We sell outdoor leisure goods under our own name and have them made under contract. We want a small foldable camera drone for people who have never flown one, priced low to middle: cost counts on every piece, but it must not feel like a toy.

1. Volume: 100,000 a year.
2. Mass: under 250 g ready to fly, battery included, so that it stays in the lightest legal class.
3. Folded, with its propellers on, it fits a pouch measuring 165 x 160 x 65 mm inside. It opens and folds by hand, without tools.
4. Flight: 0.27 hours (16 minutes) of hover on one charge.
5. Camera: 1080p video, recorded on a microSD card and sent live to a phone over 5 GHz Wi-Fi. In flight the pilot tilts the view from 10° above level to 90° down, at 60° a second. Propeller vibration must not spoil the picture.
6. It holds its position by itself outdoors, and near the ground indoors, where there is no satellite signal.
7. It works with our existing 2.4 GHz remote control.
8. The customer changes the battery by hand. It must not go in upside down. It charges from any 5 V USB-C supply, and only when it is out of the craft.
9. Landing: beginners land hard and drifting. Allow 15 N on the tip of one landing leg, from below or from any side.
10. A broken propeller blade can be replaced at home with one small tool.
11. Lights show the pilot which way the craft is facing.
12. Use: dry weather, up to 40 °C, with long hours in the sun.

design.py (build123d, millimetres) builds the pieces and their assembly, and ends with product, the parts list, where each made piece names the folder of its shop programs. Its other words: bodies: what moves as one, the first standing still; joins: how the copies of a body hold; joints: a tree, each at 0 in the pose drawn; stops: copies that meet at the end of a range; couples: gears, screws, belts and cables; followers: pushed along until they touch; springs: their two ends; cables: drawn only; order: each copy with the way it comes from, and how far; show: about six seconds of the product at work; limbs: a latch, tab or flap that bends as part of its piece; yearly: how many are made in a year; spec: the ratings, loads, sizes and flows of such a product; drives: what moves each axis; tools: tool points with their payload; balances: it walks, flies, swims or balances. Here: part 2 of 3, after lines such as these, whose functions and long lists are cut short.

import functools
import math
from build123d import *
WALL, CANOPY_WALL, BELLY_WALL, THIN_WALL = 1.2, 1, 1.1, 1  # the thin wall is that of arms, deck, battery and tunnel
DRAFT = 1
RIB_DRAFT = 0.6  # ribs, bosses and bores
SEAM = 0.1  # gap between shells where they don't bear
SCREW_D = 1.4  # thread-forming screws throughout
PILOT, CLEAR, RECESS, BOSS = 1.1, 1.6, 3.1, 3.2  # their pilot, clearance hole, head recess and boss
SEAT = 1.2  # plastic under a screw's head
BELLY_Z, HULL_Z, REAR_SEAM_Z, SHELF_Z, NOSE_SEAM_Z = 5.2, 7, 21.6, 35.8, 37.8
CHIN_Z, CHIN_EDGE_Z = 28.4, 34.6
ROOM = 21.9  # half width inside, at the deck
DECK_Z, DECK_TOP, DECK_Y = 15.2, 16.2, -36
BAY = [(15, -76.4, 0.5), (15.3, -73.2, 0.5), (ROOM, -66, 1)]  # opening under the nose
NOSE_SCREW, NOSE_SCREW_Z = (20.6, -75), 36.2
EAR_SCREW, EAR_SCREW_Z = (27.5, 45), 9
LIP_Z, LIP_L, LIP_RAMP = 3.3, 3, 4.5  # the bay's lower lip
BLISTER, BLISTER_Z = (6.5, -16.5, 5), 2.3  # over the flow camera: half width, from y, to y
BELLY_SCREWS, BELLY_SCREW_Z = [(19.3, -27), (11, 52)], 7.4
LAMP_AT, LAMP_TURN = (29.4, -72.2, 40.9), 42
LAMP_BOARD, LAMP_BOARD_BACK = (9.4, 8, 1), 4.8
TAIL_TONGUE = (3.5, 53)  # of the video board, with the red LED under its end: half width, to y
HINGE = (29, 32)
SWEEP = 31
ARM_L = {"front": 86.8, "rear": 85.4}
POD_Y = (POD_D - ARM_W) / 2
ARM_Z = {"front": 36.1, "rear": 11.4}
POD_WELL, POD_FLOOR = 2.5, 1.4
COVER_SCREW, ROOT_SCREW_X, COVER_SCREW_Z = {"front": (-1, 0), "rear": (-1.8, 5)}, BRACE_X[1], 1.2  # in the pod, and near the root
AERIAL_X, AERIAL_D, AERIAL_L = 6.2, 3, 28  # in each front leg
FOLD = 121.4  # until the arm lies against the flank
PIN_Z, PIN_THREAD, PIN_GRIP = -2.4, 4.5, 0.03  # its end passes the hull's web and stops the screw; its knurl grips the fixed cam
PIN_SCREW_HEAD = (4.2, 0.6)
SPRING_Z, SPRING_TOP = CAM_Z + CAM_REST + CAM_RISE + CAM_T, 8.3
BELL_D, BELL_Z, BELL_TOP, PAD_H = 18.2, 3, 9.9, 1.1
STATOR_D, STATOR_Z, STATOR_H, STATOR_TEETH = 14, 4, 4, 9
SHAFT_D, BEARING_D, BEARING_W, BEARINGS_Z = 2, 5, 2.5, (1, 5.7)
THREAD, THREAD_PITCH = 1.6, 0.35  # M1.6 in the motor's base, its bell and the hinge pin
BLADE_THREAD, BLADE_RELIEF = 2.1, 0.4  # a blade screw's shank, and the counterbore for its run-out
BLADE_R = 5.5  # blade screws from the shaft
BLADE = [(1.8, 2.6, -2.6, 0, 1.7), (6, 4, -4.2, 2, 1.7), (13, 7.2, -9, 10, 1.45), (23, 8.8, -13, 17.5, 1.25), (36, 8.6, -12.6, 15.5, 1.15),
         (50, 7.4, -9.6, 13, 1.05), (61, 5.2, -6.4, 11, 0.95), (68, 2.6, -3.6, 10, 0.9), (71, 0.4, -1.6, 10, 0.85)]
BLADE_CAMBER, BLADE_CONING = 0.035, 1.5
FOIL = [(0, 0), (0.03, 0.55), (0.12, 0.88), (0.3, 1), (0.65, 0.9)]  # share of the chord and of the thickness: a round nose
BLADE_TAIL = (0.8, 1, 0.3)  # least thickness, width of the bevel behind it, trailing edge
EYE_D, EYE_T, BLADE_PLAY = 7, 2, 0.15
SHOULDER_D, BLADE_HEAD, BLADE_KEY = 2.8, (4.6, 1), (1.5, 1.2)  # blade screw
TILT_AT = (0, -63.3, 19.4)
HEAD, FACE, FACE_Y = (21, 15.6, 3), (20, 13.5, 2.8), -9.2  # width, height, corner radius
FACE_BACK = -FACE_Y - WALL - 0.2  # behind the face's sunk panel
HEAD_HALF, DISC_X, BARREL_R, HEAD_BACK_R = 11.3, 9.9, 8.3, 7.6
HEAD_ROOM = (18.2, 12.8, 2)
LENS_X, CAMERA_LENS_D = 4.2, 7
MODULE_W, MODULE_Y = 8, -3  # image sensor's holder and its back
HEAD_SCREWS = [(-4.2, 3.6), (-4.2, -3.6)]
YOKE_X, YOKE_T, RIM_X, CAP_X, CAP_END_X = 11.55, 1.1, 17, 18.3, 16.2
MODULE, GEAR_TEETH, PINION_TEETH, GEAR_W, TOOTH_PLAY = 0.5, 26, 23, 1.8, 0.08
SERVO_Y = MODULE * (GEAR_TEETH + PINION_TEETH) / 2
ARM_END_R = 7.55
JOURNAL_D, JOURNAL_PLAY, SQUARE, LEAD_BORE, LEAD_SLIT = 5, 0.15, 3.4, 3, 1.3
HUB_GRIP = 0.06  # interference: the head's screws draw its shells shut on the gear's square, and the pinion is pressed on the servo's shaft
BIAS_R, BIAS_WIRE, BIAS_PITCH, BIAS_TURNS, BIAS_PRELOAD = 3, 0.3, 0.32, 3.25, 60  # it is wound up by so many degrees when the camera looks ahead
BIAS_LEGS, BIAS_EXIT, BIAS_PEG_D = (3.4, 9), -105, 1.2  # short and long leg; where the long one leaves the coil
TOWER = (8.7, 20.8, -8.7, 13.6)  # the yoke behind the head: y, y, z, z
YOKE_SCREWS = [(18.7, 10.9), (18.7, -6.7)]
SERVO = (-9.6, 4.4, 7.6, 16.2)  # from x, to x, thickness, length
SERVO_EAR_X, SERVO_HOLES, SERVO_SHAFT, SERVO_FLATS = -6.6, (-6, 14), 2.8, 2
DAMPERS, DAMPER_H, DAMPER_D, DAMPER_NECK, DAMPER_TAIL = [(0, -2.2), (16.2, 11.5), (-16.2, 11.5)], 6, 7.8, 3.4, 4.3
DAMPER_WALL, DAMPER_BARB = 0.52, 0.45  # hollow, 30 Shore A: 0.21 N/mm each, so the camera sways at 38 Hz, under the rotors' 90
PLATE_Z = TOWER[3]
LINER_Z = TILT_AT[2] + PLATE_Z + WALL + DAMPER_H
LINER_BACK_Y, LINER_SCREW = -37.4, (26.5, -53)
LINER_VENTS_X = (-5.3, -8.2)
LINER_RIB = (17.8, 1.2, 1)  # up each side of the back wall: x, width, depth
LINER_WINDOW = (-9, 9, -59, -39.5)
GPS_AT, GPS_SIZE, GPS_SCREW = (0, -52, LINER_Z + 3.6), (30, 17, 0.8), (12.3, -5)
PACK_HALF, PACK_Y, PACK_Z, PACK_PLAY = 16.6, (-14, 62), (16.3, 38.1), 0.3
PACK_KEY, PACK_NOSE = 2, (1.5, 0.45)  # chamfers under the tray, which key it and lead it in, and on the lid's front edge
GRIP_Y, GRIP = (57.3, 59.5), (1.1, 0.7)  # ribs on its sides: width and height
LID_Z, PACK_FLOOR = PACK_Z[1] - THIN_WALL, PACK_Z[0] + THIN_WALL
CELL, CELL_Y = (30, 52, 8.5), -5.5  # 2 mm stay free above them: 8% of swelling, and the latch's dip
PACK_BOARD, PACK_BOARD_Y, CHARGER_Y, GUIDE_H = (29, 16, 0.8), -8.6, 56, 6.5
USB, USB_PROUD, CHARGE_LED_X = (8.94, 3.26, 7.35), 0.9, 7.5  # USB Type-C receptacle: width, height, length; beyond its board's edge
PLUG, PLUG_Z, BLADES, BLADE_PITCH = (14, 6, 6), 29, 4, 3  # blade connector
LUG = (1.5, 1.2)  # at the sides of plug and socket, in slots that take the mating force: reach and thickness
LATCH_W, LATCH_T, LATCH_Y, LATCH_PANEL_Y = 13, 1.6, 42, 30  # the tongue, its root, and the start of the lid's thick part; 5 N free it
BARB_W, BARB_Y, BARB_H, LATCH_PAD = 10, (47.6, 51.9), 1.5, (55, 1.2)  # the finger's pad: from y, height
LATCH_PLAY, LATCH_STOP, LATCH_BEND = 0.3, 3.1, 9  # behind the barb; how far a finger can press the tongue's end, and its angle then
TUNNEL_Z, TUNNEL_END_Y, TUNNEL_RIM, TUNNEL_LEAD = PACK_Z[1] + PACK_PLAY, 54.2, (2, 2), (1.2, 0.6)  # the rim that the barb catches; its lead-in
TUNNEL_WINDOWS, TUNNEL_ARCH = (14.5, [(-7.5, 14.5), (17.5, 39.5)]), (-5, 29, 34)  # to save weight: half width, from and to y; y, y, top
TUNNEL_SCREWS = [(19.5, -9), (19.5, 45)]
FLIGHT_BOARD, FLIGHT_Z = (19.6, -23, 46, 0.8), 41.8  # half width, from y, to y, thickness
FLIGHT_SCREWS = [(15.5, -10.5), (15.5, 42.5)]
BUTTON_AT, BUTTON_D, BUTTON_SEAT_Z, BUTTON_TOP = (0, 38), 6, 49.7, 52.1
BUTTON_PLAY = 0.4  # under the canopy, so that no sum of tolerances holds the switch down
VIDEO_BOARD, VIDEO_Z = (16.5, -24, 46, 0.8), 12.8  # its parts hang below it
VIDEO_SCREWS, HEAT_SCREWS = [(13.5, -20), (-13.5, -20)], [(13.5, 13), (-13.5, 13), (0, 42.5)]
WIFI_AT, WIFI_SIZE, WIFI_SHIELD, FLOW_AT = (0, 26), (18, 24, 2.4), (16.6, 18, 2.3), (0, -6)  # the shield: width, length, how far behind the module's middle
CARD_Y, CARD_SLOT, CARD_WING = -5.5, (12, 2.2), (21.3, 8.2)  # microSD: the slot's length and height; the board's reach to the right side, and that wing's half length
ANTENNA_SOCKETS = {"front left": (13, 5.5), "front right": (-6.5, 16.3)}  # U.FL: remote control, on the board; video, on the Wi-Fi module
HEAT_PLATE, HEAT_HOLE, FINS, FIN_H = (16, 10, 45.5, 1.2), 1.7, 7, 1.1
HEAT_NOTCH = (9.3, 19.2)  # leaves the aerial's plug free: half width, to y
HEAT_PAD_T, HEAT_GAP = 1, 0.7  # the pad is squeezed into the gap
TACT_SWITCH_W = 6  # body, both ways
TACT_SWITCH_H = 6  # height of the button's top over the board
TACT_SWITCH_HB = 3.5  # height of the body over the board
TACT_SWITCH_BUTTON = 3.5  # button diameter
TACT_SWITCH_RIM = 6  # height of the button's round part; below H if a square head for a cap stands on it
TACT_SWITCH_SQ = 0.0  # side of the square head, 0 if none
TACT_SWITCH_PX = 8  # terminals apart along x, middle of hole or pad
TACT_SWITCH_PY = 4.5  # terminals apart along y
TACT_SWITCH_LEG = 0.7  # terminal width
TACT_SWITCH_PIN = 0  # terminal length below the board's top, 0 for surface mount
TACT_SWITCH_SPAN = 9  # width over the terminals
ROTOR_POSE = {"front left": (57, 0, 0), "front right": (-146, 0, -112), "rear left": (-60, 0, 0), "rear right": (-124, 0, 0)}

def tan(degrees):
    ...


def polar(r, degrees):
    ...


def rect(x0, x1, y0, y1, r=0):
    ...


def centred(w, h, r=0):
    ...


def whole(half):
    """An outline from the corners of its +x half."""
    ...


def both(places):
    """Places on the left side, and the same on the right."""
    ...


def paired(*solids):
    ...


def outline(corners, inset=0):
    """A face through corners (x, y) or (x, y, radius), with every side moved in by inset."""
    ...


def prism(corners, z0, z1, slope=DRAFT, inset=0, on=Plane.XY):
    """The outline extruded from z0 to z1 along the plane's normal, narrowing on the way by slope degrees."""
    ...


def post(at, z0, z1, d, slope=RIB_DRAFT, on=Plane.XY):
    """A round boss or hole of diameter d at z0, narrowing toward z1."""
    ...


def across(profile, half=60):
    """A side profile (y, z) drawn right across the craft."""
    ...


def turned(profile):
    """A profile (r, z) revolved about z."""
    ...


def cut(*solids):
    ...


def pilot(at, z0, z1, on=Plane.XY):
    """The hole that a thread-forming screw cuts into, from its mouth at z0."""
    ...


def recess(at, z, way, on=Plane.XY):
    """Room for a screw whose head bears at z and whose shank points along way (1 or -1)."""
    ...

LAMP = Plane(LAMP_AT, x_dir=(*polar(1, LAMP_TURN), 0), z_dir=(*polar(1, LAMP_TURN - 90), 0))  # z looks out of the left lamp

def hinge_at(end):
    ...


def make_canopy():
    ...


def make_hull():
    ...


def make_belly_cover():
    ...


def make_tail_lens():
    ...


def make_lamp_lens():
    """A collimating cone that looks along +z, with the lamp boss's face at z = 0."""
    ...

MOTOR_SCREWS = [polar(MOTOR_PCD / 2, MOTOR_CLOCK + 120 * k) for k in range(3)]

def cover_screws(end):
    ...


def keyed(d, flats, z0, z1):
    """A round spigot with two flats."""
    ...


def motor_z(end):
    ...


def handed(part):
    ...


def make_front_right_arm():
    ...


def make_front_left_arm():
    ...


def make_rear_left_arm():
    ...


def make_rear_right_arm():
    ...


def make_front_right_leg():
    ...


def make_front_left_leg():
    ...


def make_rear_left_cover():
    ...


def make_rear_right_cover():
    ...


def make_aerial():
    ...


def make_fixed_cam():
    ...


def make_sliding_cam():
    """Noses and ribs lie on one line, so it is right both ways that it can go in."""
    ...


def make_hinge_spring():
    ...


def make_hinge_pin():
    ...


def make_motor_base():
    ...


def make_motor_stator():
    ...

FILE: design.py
def make_motor_bell():
    r, under = BELL_D / 2, BELL_TOP - 1
    with BuildPart() as bell:
        add(turned([(0, 0.3), (1.6, 0.3), (1.6, BEARINGS_Z[0]), (SHAFT_D / 2, BEARINGS_Z[0]), (SHAFT_D / 2, BEARINGS_Z[1] + BEARING_W), (1.6, BEARINGS_Z[1] + BEARING_W), (1.6, under),
                    (r - 0.7, under), (r - 0.7, BELL_Z), (r, BELL_Z), (r, BELL_TOP - 0.4), (r - 0.4, BELL_TOP), (1.2, BELL_TOP), (1, BELL_TOP + 0.5), (0, BELL_TOP + 0.5)]))
        with BuildSketch(Plane.XY.offset(STATOR_Z - 0.3)):  # twelve magnets
            Circle(r - 0.6)
            Circle(STATOR_D / 2 + 0.25, mode=Mode.SUBTRACT)
            with PolarLocations(STATOR_D / 2, 12):
                Rectangle(4, 0.7, mode=Mode.SUBTRACT)
        extrude(amount=STATOR_H + 0.6)
        with BuildSketch(Plane.XY.offset(under)):  # cooling windows
            with Locations(*[Rot(0, 0, angle) * Pos(5.4, 0) for angle in (64, 116, 244, 296)]):
                Trapezoid(4.6, 3.8, 70, rotation=90)
        extrude(amount=1, mode=Mode.SUBTRACT)
        add([post((x, 0), BELL_TOP, BELL_TOP + PAD_H, 5, 0) for x in (BLADE_R, -BLADE_R)])
        with Locations(*[(x, 0, BELL_TOP + PAD_H) for x in (BLADE_R, -BLADE_R)]):
            CounterBoreHole(THREAD / 2, THREAD / 2 + 0.1, BLADE_RELIEF, PAD_H + 1)
    return bell.part


def make_motor_bearing():
    with BuildPart() as bearing:
        a, b = SHAFT_D / 2 + 0.02, BEARING_D / 2
        add(turned([(a, 0), (1.5, 0), (1.5, 0.2), (2.1, 0.2), (2.1, 0), (b, 0), (b, BEARING_W), (2.1, BEARING_W), (2.1, BEARING_W - 0.2), (1.5, BEARING_W - 0.2), (1.5, BEARING_W), (a, BEARING_W)]))
    return bearing.part


def blade_point(row, share, rise=0):
    """A point of a blade's section, at that share of its chord and that far over its cambered middle."""
    x, lead, trail, pitch, _ = row
    y = lead + (trail - lead) * share
    camber = BLADE_CAMBER * (lead - trail) * 4 * share * (1 - share) * min(pitch / 10, 1)
    return Vector(x, y, EYE_T / 2 + (x - BLADE[0][0]) * tan(BLADE_CONING) + y * tan(pitch) + camber + rise)


def blade_section(row):
    """A round nose, a body that thins toward the tail, and a bevel on each face down to the trailing edge."""
    _, lead, trail, _, thickness = row
    least, bevel, edge = BLADE_TAIL
    body = 1 - min(bevel / (lead - trail), 0.25)
    halves = [(share * body, full * thickness / 2) for share, full in FOIL] + [(body, least / 2)]
    stations = [*[(share, half, 1) for share, half in reversed(halves)], *[(share, half, -1) for share, half in halves[1:]]]
    points = [blade_point(row, share, side * half) for share, half, side in stations]
    tail = [points[-1], blade_point(row, 1, -edge / 2), blade_point(row, 1, edge / 2), points[0]]
    return Wire([Edge.make_spline(points, parameters=[1 - side * math.sqrt(share) for share, _, side in stations]), *[Edge.make_line(a, b) for a, b in zip(tail, tail[1:])]])


@functools.cache
def make_anticlockwise_blade():
    with BuildPart() as blade:
        add([Solid.make_loft([blade_section(row) for row in BLADE]), post((0, 0), 0, EYE_T, EYE_D, 0)])
        cut(post((0, 0), 0, EYE_T, SHOULDER_D + 0.2, 0))
    return blade.part


def make_clockwise_blade():
    return handed(make_anticlockwise_blade())


def blade_screw_profile(thread=THREAD):
    """The shoulder's end bears on the bell, at z = 0."""
    (d, h), z, r = BLADE_HEAD, EYE_T + BLADE_PLAY, thread / 2
    return [(0, -BLADE_THREAD), (r - 0.2, -BLADE_THREAD), (r, 0.2 - BLADE_THREAD), (r, 0), (SHOULDER_D / 2, 0), (SHOULDER_D / 2, z), (d / 2, z), (d / 2, z + h - 0.4), (d / 2 - 0.5, z + h), (0, z + h)]


def make_blade_screw():
    top = EYE_T + BLADE_PLAY + BLADE_HEAD[1]
    with BuildPart() as screw:
        add(turned(blade_screw_profile()))
        with BuildSketch(Plane.XY.offset(top)):
            RegularPolygon(BLADE_KEY[0] / 2, 6, major_radius=False)
        extrude(amount=-BLADE_KEY[1], mode=Mode.SUBTRACT)
    return screw.part


# ---------------------------------------------------------------- camera, built about the tilt axis

FRONT = Plane.XZ  # its normal looks forward, to -y
SIDE = Plane.YZ  # its normal looks to +x


def about_x(profile):
    """A profile (r, x) revolved about the tilt axis."""
    return turned(profile).moved(Rot(0, 90, 0))


def head_barrel():
    half = [(HEAD_BACK_R, DISC_X - 0.1), (BARREL_R, DISC_X), (BARREL_R, HEAD_HALF - 0.25), (0, HEAD_HALF)]
    return about_x([*half, *[(r, -x) for r, x in reversed(half)]])


def head_journals():
    """The square for the gear's shaft and the bore for the yoke's spigot."""
    square = [polar((SQUARE - HUB_GRIP) / math.sqrt(2), 90 * k) for k in range(4)]
    return [prism(square, -HEAD_HALF - 1, -HEAD_ROOM[0] / 2 + 1, 0, on=SIDE), post((0, 0), HEAD_ROOM[0] / 2 - 1, HEAD_HALF + 1, JOURNAL_D + JOURNAL_PLAY, 0, SIDE)]


def make_camera_front():
    with BuildPart() as shell:
        loft([outline(centred(*HEAD)).moved(FRONT.location), outline(centred(*FACE)).moved(FRONT.offset(-FACE_Y).location)], ruled=True)
        fillet(shell.faces().sort_by(Axis.Y)[0].edges(), 0.5)
        add(head_barrel() & prism(centred(30, 30), 0, 10, 0, on=FRONT))
        loft([outline(centred(*HEAD_ROOM)).moved(FRONT.location), outline(centred(*FACE), WALL).moved(FRONT.offset(FACE_BACK).location)], ruled=True, mode=Mode.SUBTRACT)
        cut(prism(centred(*FACE), -FACE_Y - 0.2, 12, 0, 1, FRONT), post((LENS_X, 0), 0, 12, CAMERA_LENS_D, 0, FRONT), *head_journals())
        add([post(at, 0, FACE_BACK + 0.3, BOSS, -RIB_DRAFT, FRONT) for at in HEAD_SCREWS])
        add(prism(rect(LENS_X - MODULE_W / 2 - 1.4, LENS_X - MODULE_W / 2 - 0.1, -2, 2), FACE_BACK - 2.5, FACE_BACK + 0.3, 0, on=FRONT))  # keeps the module from turning
        cut(*[pilot(at, 0, 4.5, FRONT) for at in HEAD_SCREWS])
    return shell.part


def make_camera_back():
    w, h, _ = HEAD_ROOM
    room = about_x([(0, w / 2), (h / 2, w / 2 - 0.2), (h / 2, 0.2 - w / 2), (0, -w / 2)])
    solid = about_x([(0, 9.5), (HEAD_BACK_R - 0.6, 9.5), (HEAD_BACK_R - 0.6, -9.5), (0, -9.5)])
    with BuildPart() as shell:
        add(head_barrel() & prism(centred(30, 30), 0, -10, 0, on=FRONT))
        cut(room, *head_journals())
        add([post(at, 0, -8, RECESS + 1.9, -RIB_DRAFT, FRONT) & solid for at in HEAD_SCREWS])
        for z in (2.9, -2.9):  # two posts press the module against the face
            add(post((LENS_X, z), -MODULE_Y, -8, 1.6, -RIB_DRAFT, FRONT) - (post((LENS_X, z), -2, -9, 3, 0, FRONT) - solid))
        cut(*[hole for at in HEAD_SCREWS for hole in recess(at, -SEAT, 1, FRONT)])
    return shell.part


def make_camera_module():
    with BuildPart() as module:
        add(prism(centred(MODULE_W, MODULE_W, 0.5), -MODULE_Y, FACE_BACK, 0, on=FRONT))
        add(post((0, 0), FACE_BACK, -FACE_Y - 0.25, CAMERA_LENS_D - 0.15, 0, FRONT))
        cut(post((0, 0), -FACE_Y - 1.2, 12, 5.06, 0, FRONT))
    return module.part


def make_camera_lens():
    with BuildPart() as lens:
        with BuildSketch(Plane.XY):
            with BuildLine():
                Polyline((0, FACE_Y + 0.2), (0, FACE_Y + 1.2), (2.5, FACE_Y + 1.2), (2.5, FACE_Y + 0.7))
                TangentArc((0, FACE_Y + 0.2), (2.5, FACE_Y + 0.7), tangent=(1, 0))
            make_face()
        revolve(axis=Axis.Y)
    return lens.part


def barrel_outline():
    """Seen along the tilt axis: the barrel, and the arm that runs back to the servo's axis."""
    fall = math.degrees(math.asin((BARREL_R - ARM_END_R) / SERVO_Y))
    front, back = BARREL_R * tan(45 + fall / 2), ARM_END_R * tan(45 - fall / 2)
    return [(-BARREL_R, -front, BARREL_R), (SERVO_Y + ARM_END_R, -back, ARM_END_R), (SERVO_Y + ARM_END_R, back, ARM_END_R), (-BARREL_R, front, BARREL_R)]


def under_cap(lift=0):
    """All that lies inside the left cap, which bends inward behind the barrel; with lift, inside its outer face."""
    end, x = SERVO_Y + ARM_END_R + 1, CAP_END_X - CAP_X + RIM_X + lift
    return prism([(0, -20), (RIM_X + lift, -20), (RIM_X + lift, SERVO_Y - 0.3), (x, end), (x, 35), (0, 35)], -20, 20, 0)


@functools.cache
def yoke_side():
    """What the two halves share, as on the left side."""
    with BuildPart() as side:
        add(prism(barrel_outline(), YOKE_X, RIM_X, on=SIDE) & under_cap())
        add(prism(rect(*TOWER, 1), YOKE_X, YOKE_X + YOKE_T, 0, on=SIDE))
        cut(prism(barrel_outline(), YOKE_X + YOKE_T, CAP_X, -RIB_DRAFT, 1.05, SIDE))
    return side.part


def lead_slit():
    """The camera's lead is laid in sideways, so that neither of its ends has to pass the spigot."""
    return prism(rect(0, SERVO_Y, -LEAD_SLIT / 2, LEAD_SLIT / 2), YOKE_X + YOKE_T, HEAD_ROOM[0] / 2 - 0.3, -RIB_DRAFT, on=SIDE)


def bias_peg(angle, along):
    """Seen from the right, where a peg touches the outside of the spring's leg that leaves the coil at angle."""
    return Vector(BIAS_R + (BIAS_WIRE + BIAS_PEG_D) / 2, along).rotate(Axis.Z, angle)


def make_pivot_yoke():
    with BuildPart() as yoke:
        add(yoke_side())
        add(turned([(0, YOKE_X), (JOURNAL_D / 2, YOKE_X), (JOURNAL_D / 2, HEAD_ROOM[0] / 2), (JOURNAL_D / 2 - 0.3, HEAD_ROOM[0] / 2 - 0.3), (0, HEAD_ROOM[0] / 2 - 0.3)]).moved(Rot(0, 90, 0)))
        cut(post((0, 0), 14, 8, LEAD_BORE + 0.1, RIB_DRAFT, SIDE), post((SERVO_Y, 0), 10, 14, 6, 0, SIDE), lead_slit())  # the camera lead's way
        cut(*[post(at, 10, YOKE_X + YOKE_T, CLEAR, 0, SIDE) for at in YOKE_SCREWS])
    return yoke.part


def make_gear_yoke():
    y0, y1, z0, z1 = TOWER
    with BuildPart() as yoke:
        add(yoke_side().mirror(Plane.YZ))
        # back and floor of the servo's bay reach across to the other half, with a boss in each corner
        bay = [(y0 + 1.3, z0 + 0.05), (y1 - 0.05, z0 + 0.05, 1), (y1 - 0.05, z1 - 0.05, 1), (y1 - 4, z1 - 0.05, 0.5), (y1 - 4, z1 - 4.6, 1), (y1 - 1.5, z1 - 4.6), (y1 - 1.5, z0 + 4), (y1 - 4, z0 + 4, 1), (y1 - 4, z0 + 1.45), (y0 + 1.3, z0 + 1.45)]
        add(prism(bay, -YOKE_X, YOKE_X, 0.55, on=SIDE))
        add(prism(rect(SERVO_Y - 1.7, SERVO_Y + 1.7, z0 + 0.6, SERVO_HOLES[0] + 1.6, 0.5), -YOKE_X, SERVO_EAR_X, RIB_DRAFT, on=SIDE))
        add(post((SERVO_Y, SERVO_HOLES[1]), -YOKE_X - YOKE_T, SERVO_EAR_X, BOSS + 0.1, RIB_DRAFT, SIDE))
        stop, r = bias_peg(BIAS_EXIT, BIAS_LEGS[1] - 1.2), BIAS_PEG_D / 2  # a rib on the barrel's wall, up to the cap, holds the spring's long leg
        add(prism(rect(stop.X - r, stop.X + r, -stop.Y - r, ARM_END_R - 0.2, r - 0.05), -YOKE_X - YOKE_T, 0.1 - RIM_X, RIB_DRAFT, -0.03, SIDE))
        cut(*[pilot((SERVO_Y, z), SERVO_EAR_X, SERVO_EAR_X - 4, SIDE) for z in SERVO_HOLES])
        cut(*[pilot(at, YOKE_X, YOKE_X - 5, SIDE) for at in YOKE_SCREWS], pilot(YOKE_SCREWS[0], -YOKE_X - YOKE_T, -YOKE_X + 4.5, SIDE))
        cut(post((0, 0), -14, -10, JOURNAL_D + JOURNAL_PLAY, 0, SIDE), post((SERVO_Y, 0), -14, -10, JOURNAL_D + 0.5, 0, SIDE))
    return yoke.part


def make_yoke_cap():
    with BuildPart() as cap:
        add(prism(barrel_outline(), RIM_X - 3, CAP_X, 0, 0.1, SIDE))
        chamfer(cap.faces().sort_by(Axis.X)[-1].edges(), 0.7)
        add(under_cap(CAP_X - RIM_X), mode=Mode.INTERSECT)
        cut(under_cap())
        lip = prism(barrel_outline(), RIM_X - 1, RIM_X, 0, 1.1, SIDE) - prism(barrel_outline(), RIM_X - 1, RIM_X, 0, 2, SIDE)
        add(lip & prism(rect(0, 30, -12, SERVO_Y / 3), -12, 12, 0))
    return cap.part


def spur_gear(teeth):
    """Involute teeth at 20 degrees, with one tooth on the x axis."""
    pitch = MODULE * teeth / 2
    base, root, tip = pitch * math.cos(math.radians(20)), pitch - 1.25 * MODULE, pitch + MODULE

    def half(r):
        pressure = math.acos(min(base / r, 1))
        return math.degrees((math.pi * MODULE / 2 - TOOTH_PLAY) / (2 * pitch) + tan(20) - math.radians(20) - math.tan(pressure) + pressure)

    with BuildSketch() as gear:
        with BuildLine():
            for k in range(teeth):
                at = 360 / teeth * k
                rise, fall = ([polar(r, at + side * half(r)) for r in (root, pitch, tip)] for side in (-1, 1))
                ThreePointArc(*rise)
                Line(rise[2], fall[2])
                ThreePointArc(*fall)
                Line(fall[0], polar(root, at + 360 / teeth - half(root)))
        make_face()
    return gear.face()


GEAR_X = YOKE_X + YOKE_T + 0.1
BIAS_START, BIAS_X = BIAS_EXIT - 360 * BIAS_TURNS, GEAR_X + GEAR_W + BIAS_WIRE / 2 + 0.02


def make_tilt_gear():
    """Along z, as far from z = 0 as it sits from the head's middle."""
    with BuildPart() as gear:
        extrude(spur_gear(GEAR_TEETH).moved(Pos(0, 0, GEAR_X)), GEAR_W, dir=(0, 0, 1))
        add([post((0, 0), HEAD_HALF + 0.05, GEAR_X, JOURNAL_D, 0), post((0, 0), GEAR_X, RIM_X - 0.15, JOURNAL_D, 0)])
        add(prism([polar(SQUARE / math.sqrt(2), 90 * k) for k in range(4)], HEAD_ROOM[0] / 2 - 0.3, HEAD_HALF + 0.05, 0))
        add(post(tuple(bias_peg(BIAS_START, 0.8 - BIAS_LEGS[0]))[:2], GEAR_X + GEAR_W, RIM_X - 0.8, BIAS_PEG_D, 0))  # holds the spring's short leg wherever the coil slides
        cut(post((0, 0), RIM_X, HEAD_HALF + 1, 2.8))
    return gear.part


def bias_path():
    """The spring's wire, from the tip of its short leg, placed like the gear."""
    coil = Edge.make_helix(BIAS_PITCH, BIAS_PITCH * BIAS_TURNS, BIAS_R).moved(Pos(0, 0, BIAS_X) * Rot(0, 0, BIAS_START))
    return [Edge.make_line(coil @ 0 - (coil % 0) * BIAS_LEGS[0], coil @ 0), coil, Edge.make_line(coil @ 1, coil @ 1 + (coil % 1) * BIAS_LEGS[1])]


def make_tilt_spring():
    path = bias_path()
    with BuildPart() as spring:
        for run in path:
            with BuildSketch(Plane(run @ 0, z_dir=run % 0)):
                Circle(BIAS_WIRE / 2)
            sweep(path=run, is_frenet=True)
    return spring.part


def make_tilt_pinion():
    with BuildPart() as pinion:
        extrude(spur_gear(PINION_TEETH).moved(Pos(0, 0, GEAR_X)), GEAR_W, dir=(0, 0, 1))
        add([post((0, 0), -SERVO[0] + 0.3, GEAR_X, JOURNAL_D, 0), post((0, 0), GEAR_X, RIM_X - 1, JOURNAL_D, 0)])
        cut(keyed(SERVO_SHAFT - HUB_GRIP, SERVO_FLATS - HUB_GRIP, 9, GEAR_X), post((0, 0), RIM_X, GEAR_X + 1, 2.8))
    return pinion.part


def make_servo_case():
    """About its output, which points to -x."""
    x0, x1, t, length = SERVO
    with BuildPart() as case:
        add(prism(rect(-t / 2, t / 2, -t / 2, length - t / 2, 0.8), x0, x1, 0, on=SIDE))
        add(prism(rect(-1.9, 1.9, SERVO_HOLES[0] - 1.2, SERVO_HOLES[1] + 1.3, 0.8), SERVO_EAR_X, SERVO_EAR_X + 1, 0, on=SIDE))
        cut(*[post((0, z), x0, SERVO_EAR_X + 1, CLEAR, 0, SIDE) for z in SERVO_HOLES], post((0, 0), x0, x0 + 2, SERVO_SHAFT + 0.1, 0, SIDE))
    return case.part


def make_servo_output():
    with BuildPart() as shaft:
        add([post((0, 0), -SERVO[0] - 2, -SERVO[0] + 0.3, SERVO_SHAFT, 0), keyed(SERVO_SHAFT, SERVO_FLATS, -SERVO[0] + 0.3, GEAR_X - 0.1)])
    return shaft.part


def make_camera_plate():
    (_, nose), (wing, y), lug = DAMPERS[0], DAMPERS[1], YOKE_X + YOKE_T
    with BuildPart() as plate:
        add(prism(whole([(4.5, nose - 3.6, 3), (wing + 3.2, y - 4, 3), (wing + 3.2, TOWER[1] + 1.4, 2)]), PLATE_Z, PLATE_Z + WALL, 0))
        add(paired(prism(rect(lug, lug + WALL, YOKE_SCREWS[0][0] - 2.4, YOKE_SCREWS[0][0] + 2.4), PLATE_Z, YOKE_SCREWS[0][1] - 2.2, RIB_DRAFT)))
        cut(prism(rect(-lug - 0.3, lug - 1.5, SERVO_Y - 3, SERVO_Y + 3, 1), PLATE_Z, PLATE_Z + WALL, 0))  # for the servo's ear and the leads
        cut(*[post(at, PLATE_Z, PLATE_Z + WALL, DAMPER_NECK, 0) for at in DAMPERS], post(YOKE_SCREWS[0], -20, 20, CLEAR, 0, SIDE))
    return plate.part


def damper_hollow():
    bore, r, top = DAMPER_NECK / 2 - DAMPER_WALL - 0.03, DAMPER_D / 2 - DAMPER_WALL, DAMPER_H + WALL + 1
    return [(0, -WALL), (bore, -WALL), (bore, 1), (r, 1.87, 1.2 - DAMPER_WALL), (r, DAMPER_H - 1.87, 1.2 - DAMPER_WALL), (bore, DAMPER_H - 1), (bore, top), (0, top)]


def make_damper():
    """A hollow ball, open at the top, that stands on the camera plate. A pin pushed down inside it stretches the lower barb through the plate, led by the tail."""
    neck, r, top, head = DAMPER_NECK / 2, DAMPER_D / 2, DAMPER_H + WALL, DAMPER_NECK / 2 + DAMPER_BARB
    ball = [(head, 0.8), (r, 1.5, 1.2), (r, DAMPER_H - 1.5, 1.2), (head, DAMPER_H - 0.8)]
    with BuildPart() as damper:
        add(turned([(0, -WALL - DAMPER_TAIL), (1.05, -WALL - DAMPER_TAIL, 0.5), (1.05, -WALL - 1.3), (head, -WALL - 0.4), (head, -WALL), (neck, -WALL), (neck, 0), (head, 0), *ball,
                    (head, DAMPER_H), (neck, DAMPER_H), (neck, top), (head, top), (head, top + 0.4), (neck, top + 1), (0, top + 1)]))
        cut(turned(damper_hollow()))
    return damper.part


# ---------------------------------------------------------------- inner frame, battery and boards

def on_liner(places):
    return [(x + TILT_AT[0], y + TILT_AT[1]) for x, y in places]


GPS_SCREWS = both([(GPS_SCREW[0], GPS_AT[1] + GPS_SCREW[1])])
LINER_PLAN = whole([*BAY, (ROOM, LINER_BACK_Y + 0.8, 0)])


def make_bay_liner():
    x, y = LINER_SCREW
    with BuildPart() as liner:
        add(prism(LINER_PLAN, LINER_Z, CHIN_Z + 1, DRAFT, -0.2))
        cut(prism(whole([*BAY, (ROOM, -30, 0)]), LINER_Z, CHIN_Z, -RIB_DRAFT, 1.1))
        cut(across([(-80, CHIN_EDGE_Z + 1.2), (-62, CHIN_Z + 1), (-62, 20), (-80, 20)]))
        add(prism(rect(-ROOM, ROOM, LINER_BACK_Y - 0.8, LINER_BACK_Y + 0.8), LINER_Z, LIP_Z + WALL + 0.3, 0.52))
        rib, width, depth = LINER_RIB
        add(paired(prism(rect(rib - width / 2 - 0.2, rib + width / 2 + 0.2, LINER_BACK_Y - 0.8 - depth, LINER_BACK_Y + 0.3), LINER_Z, LIP_Z + WALL + 0.3, 0.52)))
        cut(*paired(prism([(ROOM - 4, LIP_Z + 0.5), (ROOM + 2, HULL_Z + 3), (ROOM + 2, LIP_Z + 0.5)], 30, 45, 0, on=Plane.XZ)))  # clears the belly's bevel
        add(prism(LINER_PLAN, LINER_Z, LINER_Z + WALL, 0, -0.2))
        add(paired(prism(rect(ROOM - 1, x + 2.6, y - 2.8, y + 2.8, 2), LINER_Z, LINER_Z + WALL, 0)))
        add([post(at, LINER_Z + WALL, GPS_AT[2], BOSS + 0.2, 0) for at in GPS_SCREWS])
        cut(*[pilot(at, GPS_AT[2], LINER_Z) for at in GPS_SCREWS], *[post(at, LINER_Z, LINER_Z + WALL, CLEAR, 0) for at in both([LINER_SCREW])])
        cut(*[post(at, LINER_Z, LINER_Z + WALL, DAMPER_NECK, 0) for at in on_liner(DAMPERS)], prism(rect(*LINER_WINDOW, 1.5), LINER_Z, LINER_Z + WALL, 0))
        cut(*[prism(rect(v - 0.6, v + 0.6, LINER_BACK_Y - 2, LINER_BACK_Y + 2), BELLY_Z + 6, LIP_Z, -DRAFT) for v in LINER_VENTS_X])  # air for the heat plate
    return liner.part


def make_satellite_board():
    w, l, t = GPS_SIZE
    with BuildPart() as board:
        with BuildSketch():
            RectangleRounded(w, l, 1.5)
            with Locations(*both([GPS_SCREW])):
                Circle(CLEAR / 2, mode=Mode.SUBTRACT)
        extrude(amount=t)
        add(prism(centred(12, 11, 0.5), -1.8, 0, 0).moved(Pos(0, -0.5)))  # shield over receiver and compass
        add(prism(rect(9, 13.2, 0, 8), t, t + 2.9, 0))  # socket, JST SH 6-way
    return board.part


def make_satellite_patch():
    with BuildPart() as patch:
        add(prism(centred(15, 15, 1.5), GPS_SIZE[2], GPS_SIZE[2] + 4, 0))
        add([prism(centred(11.5, 11.5), GPS_SIZE[2] + 4, GPS_SIZE[2] + 4.1, 0), post((0, 1), GPS_SIZE[2] + 4, GPS_SIZE[2] + 4.6, 2, 20)])
    return patch.part


def plug_notch():
    return prism(rect(-PLUG[0] / 2 - 0.2, PLUG[0] / 2 + 0.2, PACK_Y[0] - 3, PACK_Y[0] + 4.3), PLUG_Z - PLUG[2] / 2 - 0.5, 45, -RIB_DRAFT)


def lug_guides(wall_y, way, z0, z1):
    """Two angled ribs on a wall at wall_y, standing out along way; a connector's lugs slide down behind them."""
    x0, x1, gap = PLUG[0] / 2 + 0.15, PLUG[0] / 2 + LUG[0] + 0.1, LUG[1] + 0.02
    plan = [(x1, -0.5), (x1, gap), (x0, gap), (x0, gap + 1.25), (x1 + 1.25, gap + 1.25), (x1 + 1.25, -0.5)]
    return paired(prism([(x, wall_y + way * y) for x, y in plan], z0, z1, RIB_DRAFT))


def tunnel_body():
    half = PACK_HALF + PACK_PLAY + THIN_WALL
    return prism(rect(-half, half, PACK_Y[0] - THIN_WALL - 0.25, TUNNEL_END_Y), TUNNEL_Z + THIN_WALL, DECK_TOP, -RIB_DRAFT)


def tunnel_arch():
    return prism(rect(-25, 25, *TUNNEL_ARCH[:2]), DECK_TOP, TUNNEL_ARCH[2], 20)

def make_battery_tunnel():
    inner, front, end, top = PACK_HALF + PACK_PLAY, PACK_Y[0] - SEAM, TUNNEL_END_Y, TUNNEL_Z + THIN_WALL
    with BuildPart() as tunnel:
        add([tunnel_body(), prism(rect(-inner, inner, end - TUNNEL_RIM[0], end), top, TUNNEL_Z + TUNNEL_RIM[1], 0)])
        add([post(at, DECK_TOP, DECK_TOP + 5.5, BOSS + 0.6) for at in both(TUNNEL_SCREWS)])
        add(lug_guides(front - THIN_WALL - 0.4, -1, DECK_TOP, PLUG_Z + PLUG[2] / 2))
        cut(prism(rect(-inner, inner, front, end + 5), TUNNEL_Z, DECK_TOP, -RIB_DRAFT), plug_notch(), tunnel_arch())
        cut(across([(end - TUNNEL_LEAD[0], TUNNEL_Z), (end + TUNNEL_LEAD[0], TUNNEL_Z + 2 * TUNNEL_LEAD[1]), (end + TUNNEL_LEAD[0], TUNNEL_Z)], inner))
        cut(*[prism(rect(-TUNNEL_WINDOWS[0], TUNNEL_WINDOWS[0], *span, 3), TUNNEL_Z, top, 0) for span in TUNNEL_WINDOWS[1]])
        cut(prism(rect(-BARB_W / 2 - 0.5, BARB_W / 2 + 0.5, BARB_Y[0] - 0.5, BARB_Y[1] + LATCH_PLAY), TUNNEL_Z, top, 0))  # the latch catches here
        add([post(at, top, FLIGHT_Z, BOSS + 0.4, 0) for at in both(FLIGHT_SCREWS)])
        cut(*[pilot(at, FLIGHT_Z, TUNNEL_Z) for at in both(FLIGHT_SCREWS)], *[pilot(at, DECK_TOP, DECK_TOP + 4.5) for at in both(TUNNEL_SCREWS)])
    return tunnel.part


PACK_PLAN = whole([(PACK_HALF, PACK_Y[0], 1.5), (PACK_HALF, PACK_Y[1], 1.8)])
PACK_BOARDS_Y = (PACK_BOARD_Y, CHARGER_Y)


def socket_notch():
    return prism(rect(-PLUG[0] / 2 - 0.1, PLUG[0] / 2 + 0.1, PACK_Y[0] - 1, PACK_Y[0] + 2), PLUG_Z - PLUG[2] / 2, PACK_Z[1], -RIB_DRAFT)


def latch_notch():
    """In the tray's end wall; its floor stops the tongue."""
    return prism(rect(-LATCH_W / 2 - 0.3, LATCH_W / 2 + 0.3, PACK_Y[1] - 2, PACK_Y[1] + 1), PACK_Z[1] - LATCH_T - LATCH_STOP, PACK_Z[1], -RIB_DRAFT)


def pack_body(inset=0):
    """The tray's outer form; with inset, the room inside."""
    knee = PACK_Z[0] + PACK_KEY + inset * tan(22.5)
    narrow, rise = inset + (LID_Z - knee) * tan(RIB_DRAFT), knee - PACK_Z[0] - inset
    with BuildPart() as body:
        add(prism(PACK_PLAN, LID_Z, knee, RIB_DRAFT, inset))
        loft([outline(PACK_PLAN, narrow).moved(Pos(0, 0, knee)), outline(PACK_PLAN, narrow + rise).moved(Pos(0, 0, knee - rise))], ruled=True)
    return body.part


def make_battery_tray():
    w, _, t = PACK_BOARD
    with BuildPart() as tray:
        add(pack_body())
        add(paired(*[prism(rect(PACK_HALF - 0.8, PACK_HALF + GRIP[1], y - GRIP[0] / 2 - 0.1, y + GRIP[0] / 2 + 0.1, 0.4), LID_Z, PACK_Z[0] + 2 * PACK_KEY, RIB_DRAFT) for y in GRIP_Y]))
        cut(pack_body(THIN_WALL))
        # guides for the two boards and the socket; a wall at each end of the cells
        for y in PACK_BOARDS_Y:
            add(paired(prism(rect(w / 2 - 1, PACK_HALF - 0.6, y - 1.2, y + t + 1.2), PACK_FLOOR - 0.3, PACK_FLOOR + GUIDE_H, RIB_DRAFT) & pack_body(THIN_WALL / 2)))
            cut(prism(rect(-w / 2, w / 2, y, y + t), PACK_FLOOR, LID_Z, -RIB_DRAFT, -0.1) & pack_body(THIN_WALL))
        add(lug_guides(PACK_Y[0] + THIN_WALL + 0.1, 1, PACK_FLOOR - 0.3, PLUG_Z + PLUG[2] / 2))
        for y, half, height in ((CELL_Y - 1.3, PLUG[0] / 2, 14), (CELL_Y + CELL[1] + 0.7, PLUG[0] / 2, 12)):
            add(prism(rect(-half, half, y, y + 1.25), PACK_FLOOR, PACK_FLOOR + height, RIB_DRAFT))
        cut(socket_notch(), latch_notch())
        # the charging port and its light look out through the floor, so the pack must come out to be charged
        port = Pos(0, CHARGER_Y - USB[1] / 2)
        cut(prism(centred(USB[0], USB[1], 1.2), PACK_Z[0], PACK_FLOOR, 0, -0.15).moved(port), post((CHARGE_LED_X, 0), PACK_Z[0], PACK_FLOOR, 1.4, 0).moved(port))
    return tray.part


def make_battery_lid():
    (front, end), top, half = PACK_Y, PACK_Z[1], LATCH_W / 2
    under, (pad_y, pad_h) = top - LATCH_T, LATCH_PAD
    with BuildPart() as lid:
        add(prism(PACK_PLAN, LID_Z, top, 0))
        cut(across([(front - PACK_NOSE[0], top - 2 * PACK_NOSE[1]), (front + PACK_NOSE[0], top), (front - PACK_NOSE[0], top)]))
        # the thick panel lines it up in the tray and roots the tongue, whose skirt closes the tray's notch
        add(prism(whole([(PACK_HALF, LATCH_PANEL_Y, 2), (PACK_HALF, end, 1.8)]), LID_Z, under, 0, THIN_WALL + 0.1))
        add([prism(rect(-half, half, LATCH_Y, end), under, top, 0), prism(rect(-half, half, end - 2.3, end - 1.3), under, under - LATCH_STOP, 0)])
        cut(*paired(prism(rect(half, half + 1, LATCH_Y, end + 1, 0.45), under, top, 0)))
        add(across([(BARB_Y[0], top), (BARB_Y[1] - 0.8, top + BARB_H), (BARB_Y[1], top + BARB_H), (BARB_Y[1], top)], BARB_W / 2))
        with BuildSketch(Plane.XY.offset(top)):  # the finger's pad is three ribs
            with Locations((0, (pad_y + end) / 2)):
                with GridLocations(0, (end - pad_y) / 3, 1, 3):
                    RectangleRounded(LATCH_W - 1, 1.2, 0.5)
        extrude(amount=pad_h)
        # posts hold the boards down; a tab closes the socket's notch
        board_top = PACK_FLOOR + PACK_BOARD[1] + SEAM
        add(paired(*[prism(rect(11, 12.2, y - 1, y + PACK_BOARD[2] + 1), LID_Z, board_top, RIB_DRAFT) for y in PACK_BOARDS_Y]))
        add(prism(rect(-PLUG[0] / 2, PLUG[0] / 2, front, front + THIN_WALL + 0.1), LID_Z, PLUG_Z + PLUG[2] / 2 + 0.2, RIB_DRAFT))
    return lid.part


def make_cell():
    w, l, t = CELL
    with BuildPart() as cell:
        add(prism(rect(-w / 2, w / 2, 0, t, 2), -l, 0, 0, on=FRONT))
    return cell.part


def make_battery_socket():
    """On the battery's board, looking forward."""
    depth = PACK_BOARD_Y - PACK_Y[0]
    with BuildPart() as socket:
        add(prism(centred(PLUG[0], PLUG[2], 0.5), 0, depth, 0, on=FRONT))
        add(prism(centred(PLUG[0] + 2 * LUG[0], PLUG[2]), depth - THIN_WALL - 0.15 - LUG[1], depth - THIN_WALL - 0.15, 0, on=FRONT))
        with Locations((0, -depth, 0)):
            with GridLocations(BLADE_PITCH, 0, BLADES, 1):
                Box(0.6, 9, 4.2, mode=Mode.SUBTRACT)
    return socket.part


def make_battery_plug():
    """Hangs under the flight board; its face is at y = 0, its blades at z = 0."""
    with BuildPart() as plug:
        add(prism(rect(-PLUG[0] / 2, PLUG[0] / 2, -PLUG[1], 0, 0.5), -PLUG[2] / 2, FLIGHT_Z - PLUG_Z, 0))
        add(prism(centred(PLUG[0] + 2 * LUG[0], PLUG[2]), THIN_WALL + 0.45, THIN_WALL + 0.45 + LUG[1], 0, on=FRONT))
        with Locations((0, 2, 0)):
            with GridLocations(BLADE_PITCH, 0, BLADES, 1):
                Box(0.6, 4, 3.8)
    return plug.part


def make_charge_socket():
    """USB Type-C receptacle on the charger's board, with its mouth at y = 0; the opening is the standard's 8.34 x 2.56."""
    w, h, length = USB
    with BuildPart() as socket:
        add(prism(rect(-w / 2, w / 2, 0, h, 1.3), -length, 0, 0, on=FRONT))
        cut(prism(rect(-4.17, 4.17, h / 2 - 1.28, h / 2 + 1.28, 1.1), -6.2, 0, 0, on=FRONT))
        add(prism(rect(-3.35, 3.35, h / 2 - 0.35, h / 2 + 0.35), -6.2, -1.7, 0, on=FRONT))
    return socket.part


def bare_board(corners, thickness, holes=()):
    with BuildPart() as board:
        with BuildSketch():
            add(outline(corners))
            if holes:
                with Locations(*holes):
                    Circle(CLEAR / 2, mode=Mode.SUBTRACT)
        extrude(amount=thickness, dir=(0, 0, 1))
    return board.part


def make_flight_board():
    return bare_board(rect(-FLIGHT_BOARD[0], *FLIGHT_BOARD[:3], 2), FLIGHT_BOARD[3], both(FLIGHT_SCREWS))


def make_video_board():
    """It hangs parts down, so its +x is the craft's right side."""
    (half, y0, y1, t), (reach, wing), (tongue, end) = VIDEO_BOARD, CARD_WING, TAIL_TONGUE
    corners = [(-half, y1, 2), (-half, y0, 2), (half, y0, 2), (half, CARD_Y - wing, 1), (reach, CARD_Y - wing, 1), (reach, CARD_Y + wing, 1), (half, CARD_Y + wing, 1), (half, y1, 2),
               (tongue, y1, 1), (tongue, end, 1), (-tongue, end, 1), (-tongue, y1, 1)]
    return bare_board(corners, t, VIDEO_SCREWS + HEAT_SCREWS)


def make_battery_board():
    return bare_board(centred(*PACK_BOARD[:2], 1.5), PACK_BOARD[2])


def make_charger_board():
    return bare_board(centred(*PACK_BOARD[:2], 1.5), PACK_BOARD[2])


def make_lamp_board():
    return bare_board(centred(*LAMP_BOARD[:2]), LAMP_BOARD[2])


def make_wifi_module():
    (w, l, h), (x, y) = WIFI_SIZE, ANTENNA_SOCKETS["front right"]
    with BuildPart() as module:
        add([prism(centred(w, l), 0, 0.8, 0), prism(centred(*WIFI_SHIELD[:2], 0.5), 0.8, h, 0).moved(Pos(0, WIFI_SHIELD[2]))])
        socket = (WIFI_AT[0] - x, y - WIFI_AT[1])  # U.FL, ahead of the shield
        add([prism(centred(2.6, 2.6), 0.8, 1.15, 0).moved(Pos(socket)), post(socket, 1.15, 2.05, 2, 0)])
    return module.part


def make_flow_camera():
    reach = VIDEO_Z - VIDEO_BOARD[3] - BLISTER_Z - WALL - 0.3
    with BuildPart() as camera:
        add([prism(centred(MODULE_W, MODULE_W, 0.5), 0, 4.5, 0), post((0, 0), 4.5, reach, 6, 0)])
        cut(post((0, 0), reach, reach - 0.6, 4, 45))
    return camera.part


HEAT_Z = VIDEO_Z - VIDEO_BOARD[3] - WIFI_SIZE[2] - HEAT_GAP  # the heat plate's upper face


def make_heat_pad():
    with BuildPart() as pad:
        add(prism(centred(13, 13), 0, HEAT_PAD_T, 0))
    return pad.part


def heat_casting():
    half, y0, y1, t = HEAT_PLATE
    board = VIDEO_Z - VIDEO_BOARD[3]
    with BuildPart() as plate:
        add(prism(whole([(*HEAT_NOTCH, 1.5), (HEAT_NOTCH[0], y0, 1), (half, y0, 2), (half, y0 + 6.5, 2), (half - 4.5, y0 + 9, 2), (half - 4.5, y1 - 9, 2), (4, y1, 3)]), HEAT_Z - t, HEAT_Z, 2))
        add([post(at, HEAT_Z, board, 4.2, 2) for at in HEAT_SCREWS])
        for k in range(FINS):
            x = (k - (FINS - 1) / 2) * 3.2
            add(prism(rect(x - 0.65, x + 0.65, HEAT_NOTCH[1] + 1, y1 - 10, 0.5), HEAT_Z - t, HEAT_Z - t - FIN_H, 4))
    return plate.part


def make_heat_plate():
    with BuildPart() as plate:
        add(heat_casting())
        cut(*[post(at, 0, VIDEO_Z, HEAT_HOLE, 0) for at in HEAT_SCREWS])
    return plate.part


def make_tact_switch_body():
    side, pin = TACT_SWITCH_W / 2, TACT_SWITCH_PX / 2
    leg = [(side - 0.3, 1), (side - 0.3, 1.3), (side + 0.7, 1.3), (side + 0.7, 0.3), (TACT_SWITCH_SPAN / 2, 0.3), (TACT_SWITCH_SPAN / 2, 0), (side + 0.4, 0), (side + 0.4, 1)]
    if TACT_SWITCH_PIN:  # kinked, so that it holds in the board until it is soldered
        leg = [(side - 0.3, 1), (side - 0.3, 1.3), (pin + 0.15, 1.3), (pin + 0.15, 0), (TACT_SWITCH_SPAN / 2, -1), (pin + 0.15, -2), (pin + 0.1, -TACT_SWITCH_PIN),
               (pin - 0.1, -TACT_SWITCH_PIN), (pin - 0.15, -2), (TACT_SWITCH_SPAN / 2 - 0.3, -1), (pin - 0.15, 0), (pin - 0.15, 1)]
    with BuildPart() as body:
        with Locations((0, 0, (TACT_SWITCH_HB - 0.4) / 2)):
            Box(TACT_SWITCH_W, TACT_SWITCH_W, TACT_SWITCH_HB - 0.4)
        with Locations((0, 0, TACT_SWITCH_HB - 0.2)):
            Box(TACT_SWITCH_W - 0.3, TACT_SWITCH_W - 0.3, 0.4)  # the steel cover
        with Locations(*[(s * 0.38 * TACT_SWITCH_W, t * 0.38 * TACT_SWITCH_W, TACT_SWITCH_HB + 0.1) for s in (-1, 1) for t in (-1, 1)]):
            Cylinder(0.07 * TACT_SWITCH_W, 0.2)  # the pegs that rivet it on
        with Locations((0, 0, TACT_SWITCH_HB)):
            Cylinder(TACT_SWITCH_BUTTON / 2 + 0.1, 2.6, mode=Mode.SUBTRACT)
        for y in (-TACT_SWITCH_PY / 2, TACT_SWITCH_PY / 2):
            with BuildSketch(Plane.XZ.offset(y)):
                with BuildLine():
                    Polyline(*leg, close=True)
                make_face()
                mirror(about=Plane.YZ)
            extrude(amount=TACT_SWITCH_LEG / 2, both=True)
    return body.part


def make_tact_switch_button():
    with BuildPart() as button:
        with Locations((0, 0, TACT_SWITCH_HB - 0.8)):
            Cylinder(TACT_SWITCH_BUTTON / 2, TACT_SWITCH_RIM - TACT_SWITCH_HB + 0.8, align=(Align.CENTER, Align.CENTER, Align.MIN))
        chamfer(button.faces().sort_by(Axis.Z)[-1].edges(), 0.15)
        if TACT_SWITCH_SQ:
            with Locations((0, 0, (TACT_SWITCH_RIM + TACT_SWITCH_H) / 2)):
                Box(TACT_SWITCH_SQ, TACT_SWITCH_SQ, TACT_SWITCH_H - TACT_SWITCH_RIM)  # a cap presses onto it
    return button.part


def make_power_button():
    """Clear, so that it also carries the status light; it sits on the switch's stem at z = 0, and its flange keeps it under the canopy."""
    base = FLIGHT_Z + FLIGHT_BOARD[3] + TACT_SWITCH_H
    seat, top, r = BUTTON_SEAT_Z - BUTTON_PLAY - base, BUTTON_TOP - base, BUTTON_D / 2
    grip = (TACT_SWITCH_BUTTON + 0.1) / 2
    with BuildPart() as button:
        add(turned([(0, 0), (grip, 0), (grip, -1.2), (grip + 0.2, -1.5), (r - 0.2, -1.5), (r - 0.2, seat - 1.1), (r + 1.2, seat - 1.1), (r + 1.2, seat), (r, seat), (r, top, 0.5), (0, top)]))
    return button.part


def pan_screw(d, length, head, height, point):
    """Cross-recessed; the head bears on z = 0."""
    with BuildPart() as screw:
        add(turned([(0, -length), (d / 2 - point * 0.45, -length), (d / 2, point - length), (d / 2, 0), (head / 2, 0), (head / 2, height, height / 2), (0, height)]))
        with Locations((0, 0, height)):
            Box(head * 0.55, d * 0.28, height * 1.3, mode=Mode.SUBTRACT)
            Box(d * 0.28, head * 0.55, height * 1.3, mode=Mode.SUBTRACT)
    return screw.part


def make_tapping_screw(length):
    return pan_screw(SCREW_D, length, 2.7, 1.16, 1.12)


def make_machine_screw(length):
    return pan_screw(THREAD, length, 3.2, 1.3, 0.3)


def make_low_screw(length):
    """Its wide, flat head stays within the hull's sloping shelf."""
    return pan_screw(THREAD, length, *PIN_SCREW_HEAD, 0.3)


# ---------------------------------------------------------------- places

CORNERS = ["front left", "front right", "rear left", "rear right"]
FRONT_CORNERS = CORNERS[:2]
END = {c: c.split()[0] for c in CORNERS}
LEFT = {c: 1 if "left" in c else -1 for c in CORNERS}
HAND = {c: LEFT[c] * (1 if END[c] == "rear" else -1) for c in CORNERS}  # 1: the pod stands to the arm's left, and the rotor turns anticlockwise
HEADING = {c: (90 - LEFT[c] * 90) + HAND[c] * SWEEP for c in CORNERS}
ARM_AT = {c: Pos(LEFT[c] * HINGE[0], hinge_at(END[c])[1], ARM_Z[END[c]]) * Rot(0, 0, HEADING[c]) for c in CORNERS}
MOTOR_AT = {c: ARM_AT[c] * Pos(ARM_L[END[c]], HAND[c] * POD_Y, motor_z(END[c])) * Rot(0, 0, 30 - 30 * HAND[c]) for c in CORNERS}
BELL_AT = {c: Pos(MOTOR_AT[c].position) * Rot(0, 0, ROTOR_POSE[c][0]) for c in CORNERS}
BLADE_AT = {(c, k): BELL_AT[c] * Rot(0, 0, 180 * k) * Pos(BLADE_R, 0, BELL_TOP + PAD_H) * Rot(0, 0, ROTOR_POSE[c][k + 1]) for c in CORNERS for k in (0, 1)}
AERIAL_AT = {c: ARM_AT[c] * Pos(ARM_L["front"] + AERIAL_X, HAND[c] * POD_Y, WALL - ARM_Z["front"]) for c in FRONT_CORNERS}
TILT = Pos(TILT_AT)
PINION_AT = TILT * Pos(0, SERVO_Y, 0)
TO_RIGHT = Rot(0, -90, 0) * Rot(0, 0, 90)  # a gear's z to -x, its first tooth to +y
UP = Rot(180, 0, 0)  # a screw that is driven upward
LAMPS = [LAMP.location, Plane((-LAMP_AT[0], *LAMP_AT[1:]), x_dir=(*polar(1, -LAMP_TURN), 0), z_dir=(*polar(1, -LAMP_TURN - 90), 0)).location]
UNDER_VIDEO = Pos(0, 0, VIDEO_Z - VIDEO_BOARD[3])
FLIGHT_TOP = FLIGHT_Z + FLIGHT_BOARD[3]
OVER = Rot(0, 180, 0)
IN_PACK = [Pos(0, y + PACK_BOARD[2], PACK_FLOOR + PACK_BOARD[1] / 2) * Rot(90, 0, 0) for y in PACK_BOARDS_Y]

# Each group of screws: its kind, and where each one's head bears
# All M1.6 screws, the blades' too, carry a dry nylon locking patch: liquid thread lock would crack the PC-ASA
SCREWS = {
    "motor": ("M1.6x4", [MOTOR_AT[c] * Pos(*at, -POD_FLOOR) * UP for c in CORNERS for at in MOTOR_SCREWS]),
    "hinge": ("low M1.6x4", [ARM_AT[c] * Pos(0, 0, PIN_Z) * UP for c in CORNERS]),
    "cover": ("1.4x4", [ARM_AT[c] * Pos(x, HAND[c] * y, COVER_SCREW_Z) * UP for c in CORNERS for x, y in cover_screws(END[c])]),
    "servo": ("1.4x4", [PINION_AT * Pos(SERVO_EAR_X + 1, 0, z) * Rot(0, 90, 0) for z in SERVO_HOLES]),
    "satellite": ("1.4x4", [Pos(*at, GPS_AT[2] + GPS_SIZE[2]) for at in GPS_SCREWS]),
    "flight": ("1.4x4", [Pos(*at, FLIGHT_TOP) for at in both(FLIGHT_SCREWS)]),
    "video": ("1.4x4", [UNDER_VIDEO * Pos(at) * UP for at in VIDEO_SCREWS]),
    "tunnel": ("1.4x5", [Pos(*at, DECK_Z) * UP for at in both(TUNNEL_SCREWS)]),
    "head": ("1.4x5", [TILT * Pos(x, SEAT, z) * Rot(-90, 0, 0) for x, z in HEAD_SCREWS]),
    "yoke": ("1.4x5", [TILT * Pos(YOKE_X + YOKE_T, *YOKE_SCREWS[1]) * Rot(0, 90, 0)]),
    "liner": ("1.4x5", [Pos(*at, LINER_Z + WALL) for at in both([LINER_SCREW])]),
    "belly": ("1.4x5", [Pos(*at, BELLY_SCREW_Z) * UP for at in both(BELLY_SCREWS)]),
    "canopy": ("1.4x5", [Pos(*at, z) * UP for place, z in ((NOSE_SCREW, NOSE_SCREW_Z), (EAR_SCREW, EAR_SCREW_Z)) for at in both([place])]),
    "plate": ("1.4x6", [TILT * Pos(side * (YOKE_X + YOKE_T + WALL), *YOKE_SCREWS[0]) * Rot(0, 90 * side, 0) for side in (1, -1)]),
    "heat": ("1.4x8", [Pos(*at, HEAT_Z - HEAT_PLATE[3]) * UP for at in HEAT_SCREWS]),
}


def screws(kind):
    """The copies of one kind of screw, in the order of the groups."""
    length = int(kind.split("x")[1])
    screw = {"M1.6": make_machine_screw, "low M1.6": make_low_screw, "1.4": make_tapping_screw}[kind.split("x")[0]](length)
    return [place * screw for size, places in SCREWS.values() if size == kind for place in places]


def at_each(places, piece):
    return [place * piece for place in places]


if __name__ == "__main__":
    arms, motors = list(ARM_AT.values()), list(MOTOR_AT.values())
    assembly = Compound(children=[
        Location() * make_hull(),  # Hull-1
        Location() * make_canopy(),  # Canopy-1
        Location() * make_belly_cover(),  # Belly cover-1
        Location() * make_bay_liner(),  # Bay liner-1
        Location() * make_battery_tunnel(),  # Battery tunnel-1
        *at_each(LAMPS, make_lamp_lens()),  # Lamp lens
        *at_each([lamp * Pos(0, 0, -LAMP_BOARD_BACK - LAMP_BOARD[2]) for lamp in LAMPS], make_lamp_board()),  # Lamp board
        Location() * make_tail_lens(),  # Tail lens-1
        ARM_AT["front left"] * make_front_left_arm(),  # Front left arm-1
        ARM_AT["front right"] * make_front_right_arm(),  # Front right arm-1
        ARM_AT["rear left"] * make_rear_left_arm(),  # Rear left arm-1
        ARM_AT["rear right"] * make_rear_right_arm(),  # Rear right arm-1
        ARM_AT["front left"] * make_front_left_leg(),  # Front left leg-1
        ARM_AT["front right"] * make_front_right_leg(),  # Front right leg-1
        ARM_AT["rear left"] * make_rear_left_cover(),  # Rear left cover-1
        ARM_AT["rear right"] * make_rear_right_cover(),  # Rear right cover-1
        *at_each([ARM_AT[c] * Rot(0, 0, -HAND[c] * FOLD / 2) for c in CORNERS], make_fixed_cam()),  # Fixed cam
        *at_each(AERIAL_AT.values(), make_aerial()),  # Aerial
        *at_each(arms, make_sliding_cam()),  # Sliding cam
        *at_each([a * Pos(0, 0, SPRING_Z) for a in arms], make_hinge_spring()),  # Hinge spring
        *at_each(arms, make_hinge_pin()),  # Hinge pin
        *at_each(motors, make_motor_base()),  # Motor base
        *at_each(motors, make_motor_stator()),  # Motor stator
        *at_each([m * Pos(0, 0, z) for m in motors for z in BEARINGS_Z], make_motor_bearing()),  # Motor bearing
        *at_each(BELL_AT.values(), make_motor_bell()),  # Motor bell
        *at_each([place for (c, k), place in BLADE_AT.items() if HAND[c] < 0], make_clockwise_blade()),  # Clockwise blade
        *at_each([place for (c, k), place in BLADE_AT.items() if HAND[c] > 0], make_anticlockwise_blade()),  # Anticlockwise blade
        *at_each(BLADE_AT.values(), make_blade_screw()),  # Blade screw
        TILT * make_camera_front(),  # Camera front-1
        TILT * make_camera_back(),  # Camera back-1
        TILT * Pos(LENS_X, 0, 0) * make_camera_module(),  # Camera module-1
        TILT * Pos(LENS_X, 0, 0) * make_camera_lens(),  # Camera lens-1
        TILT * make_pivot_yoke(),  # Pivot yoke-1
        TILT * make_gear_yoke(),  # Gear yoke-1
        *at_each([TILT, TILT * OVER], make_yoke_cap()),  # Yoke cap
        TILT * TO_RIGHT * make_tilt_gear(),  # Tilt gear-1
        TILT * TO_RIGHT * make_tilt_spring(),  # Tilt spring-1
        PINION_AT * TO_RIGHT * make_tilt_pinion(),  # Tilt pinion-1
        PINION_AT * make_servo_case(),  # Tilt servo-1
        PINION_AT * TO_RIGHT * make_servo_output(),  # Tilt servo output-1
        TILT * make_camera_plate(),  # Camera plate-1
        *at_each([TILT * Pos(*at, PLATE_Z + WALL) for at in DAMPERS], make_damper()),  # Damper
        Pos(GPS_AT) * make_satellite_board(),  # Satellite module-1
        Pos(GPS_AT) * make_satellite_patch(),  # Satellite patch-1
        Pos(0, 0, FLIGHT_Z) * make_flight_board(),  # Flight board-1
        Pos(0, PACK_Y[0], PLUG_Z) * make_battery_plug(),  # Battery connector-1
        Pos(*BUTTON_AT, FLIGHT_TOP) * make_tact_switch_body(),  # Power switch-1
        Pos(*BUTTON_AT, FLIGHT_TOP) * make_tact_switch_button(),  # Power switch stem-1
        Pos(*BUTTON_AT, FLIGHT_TOP + TACT_SWITCH_H) * make_power_button(),  # Power button-1
        Pos(0, 0, VIDEO_Z) * OVER * make_video_board(),  # Video board-1
        UNDER_VIDEO * Pos(WIFI_AT) * OVER * make_wifi_module(),  # Wi-Fi module-1
        UNDER_VIDEO * Pos(FLOW_AT) * OVER * make_flow_camera(),  # Flow camera-1
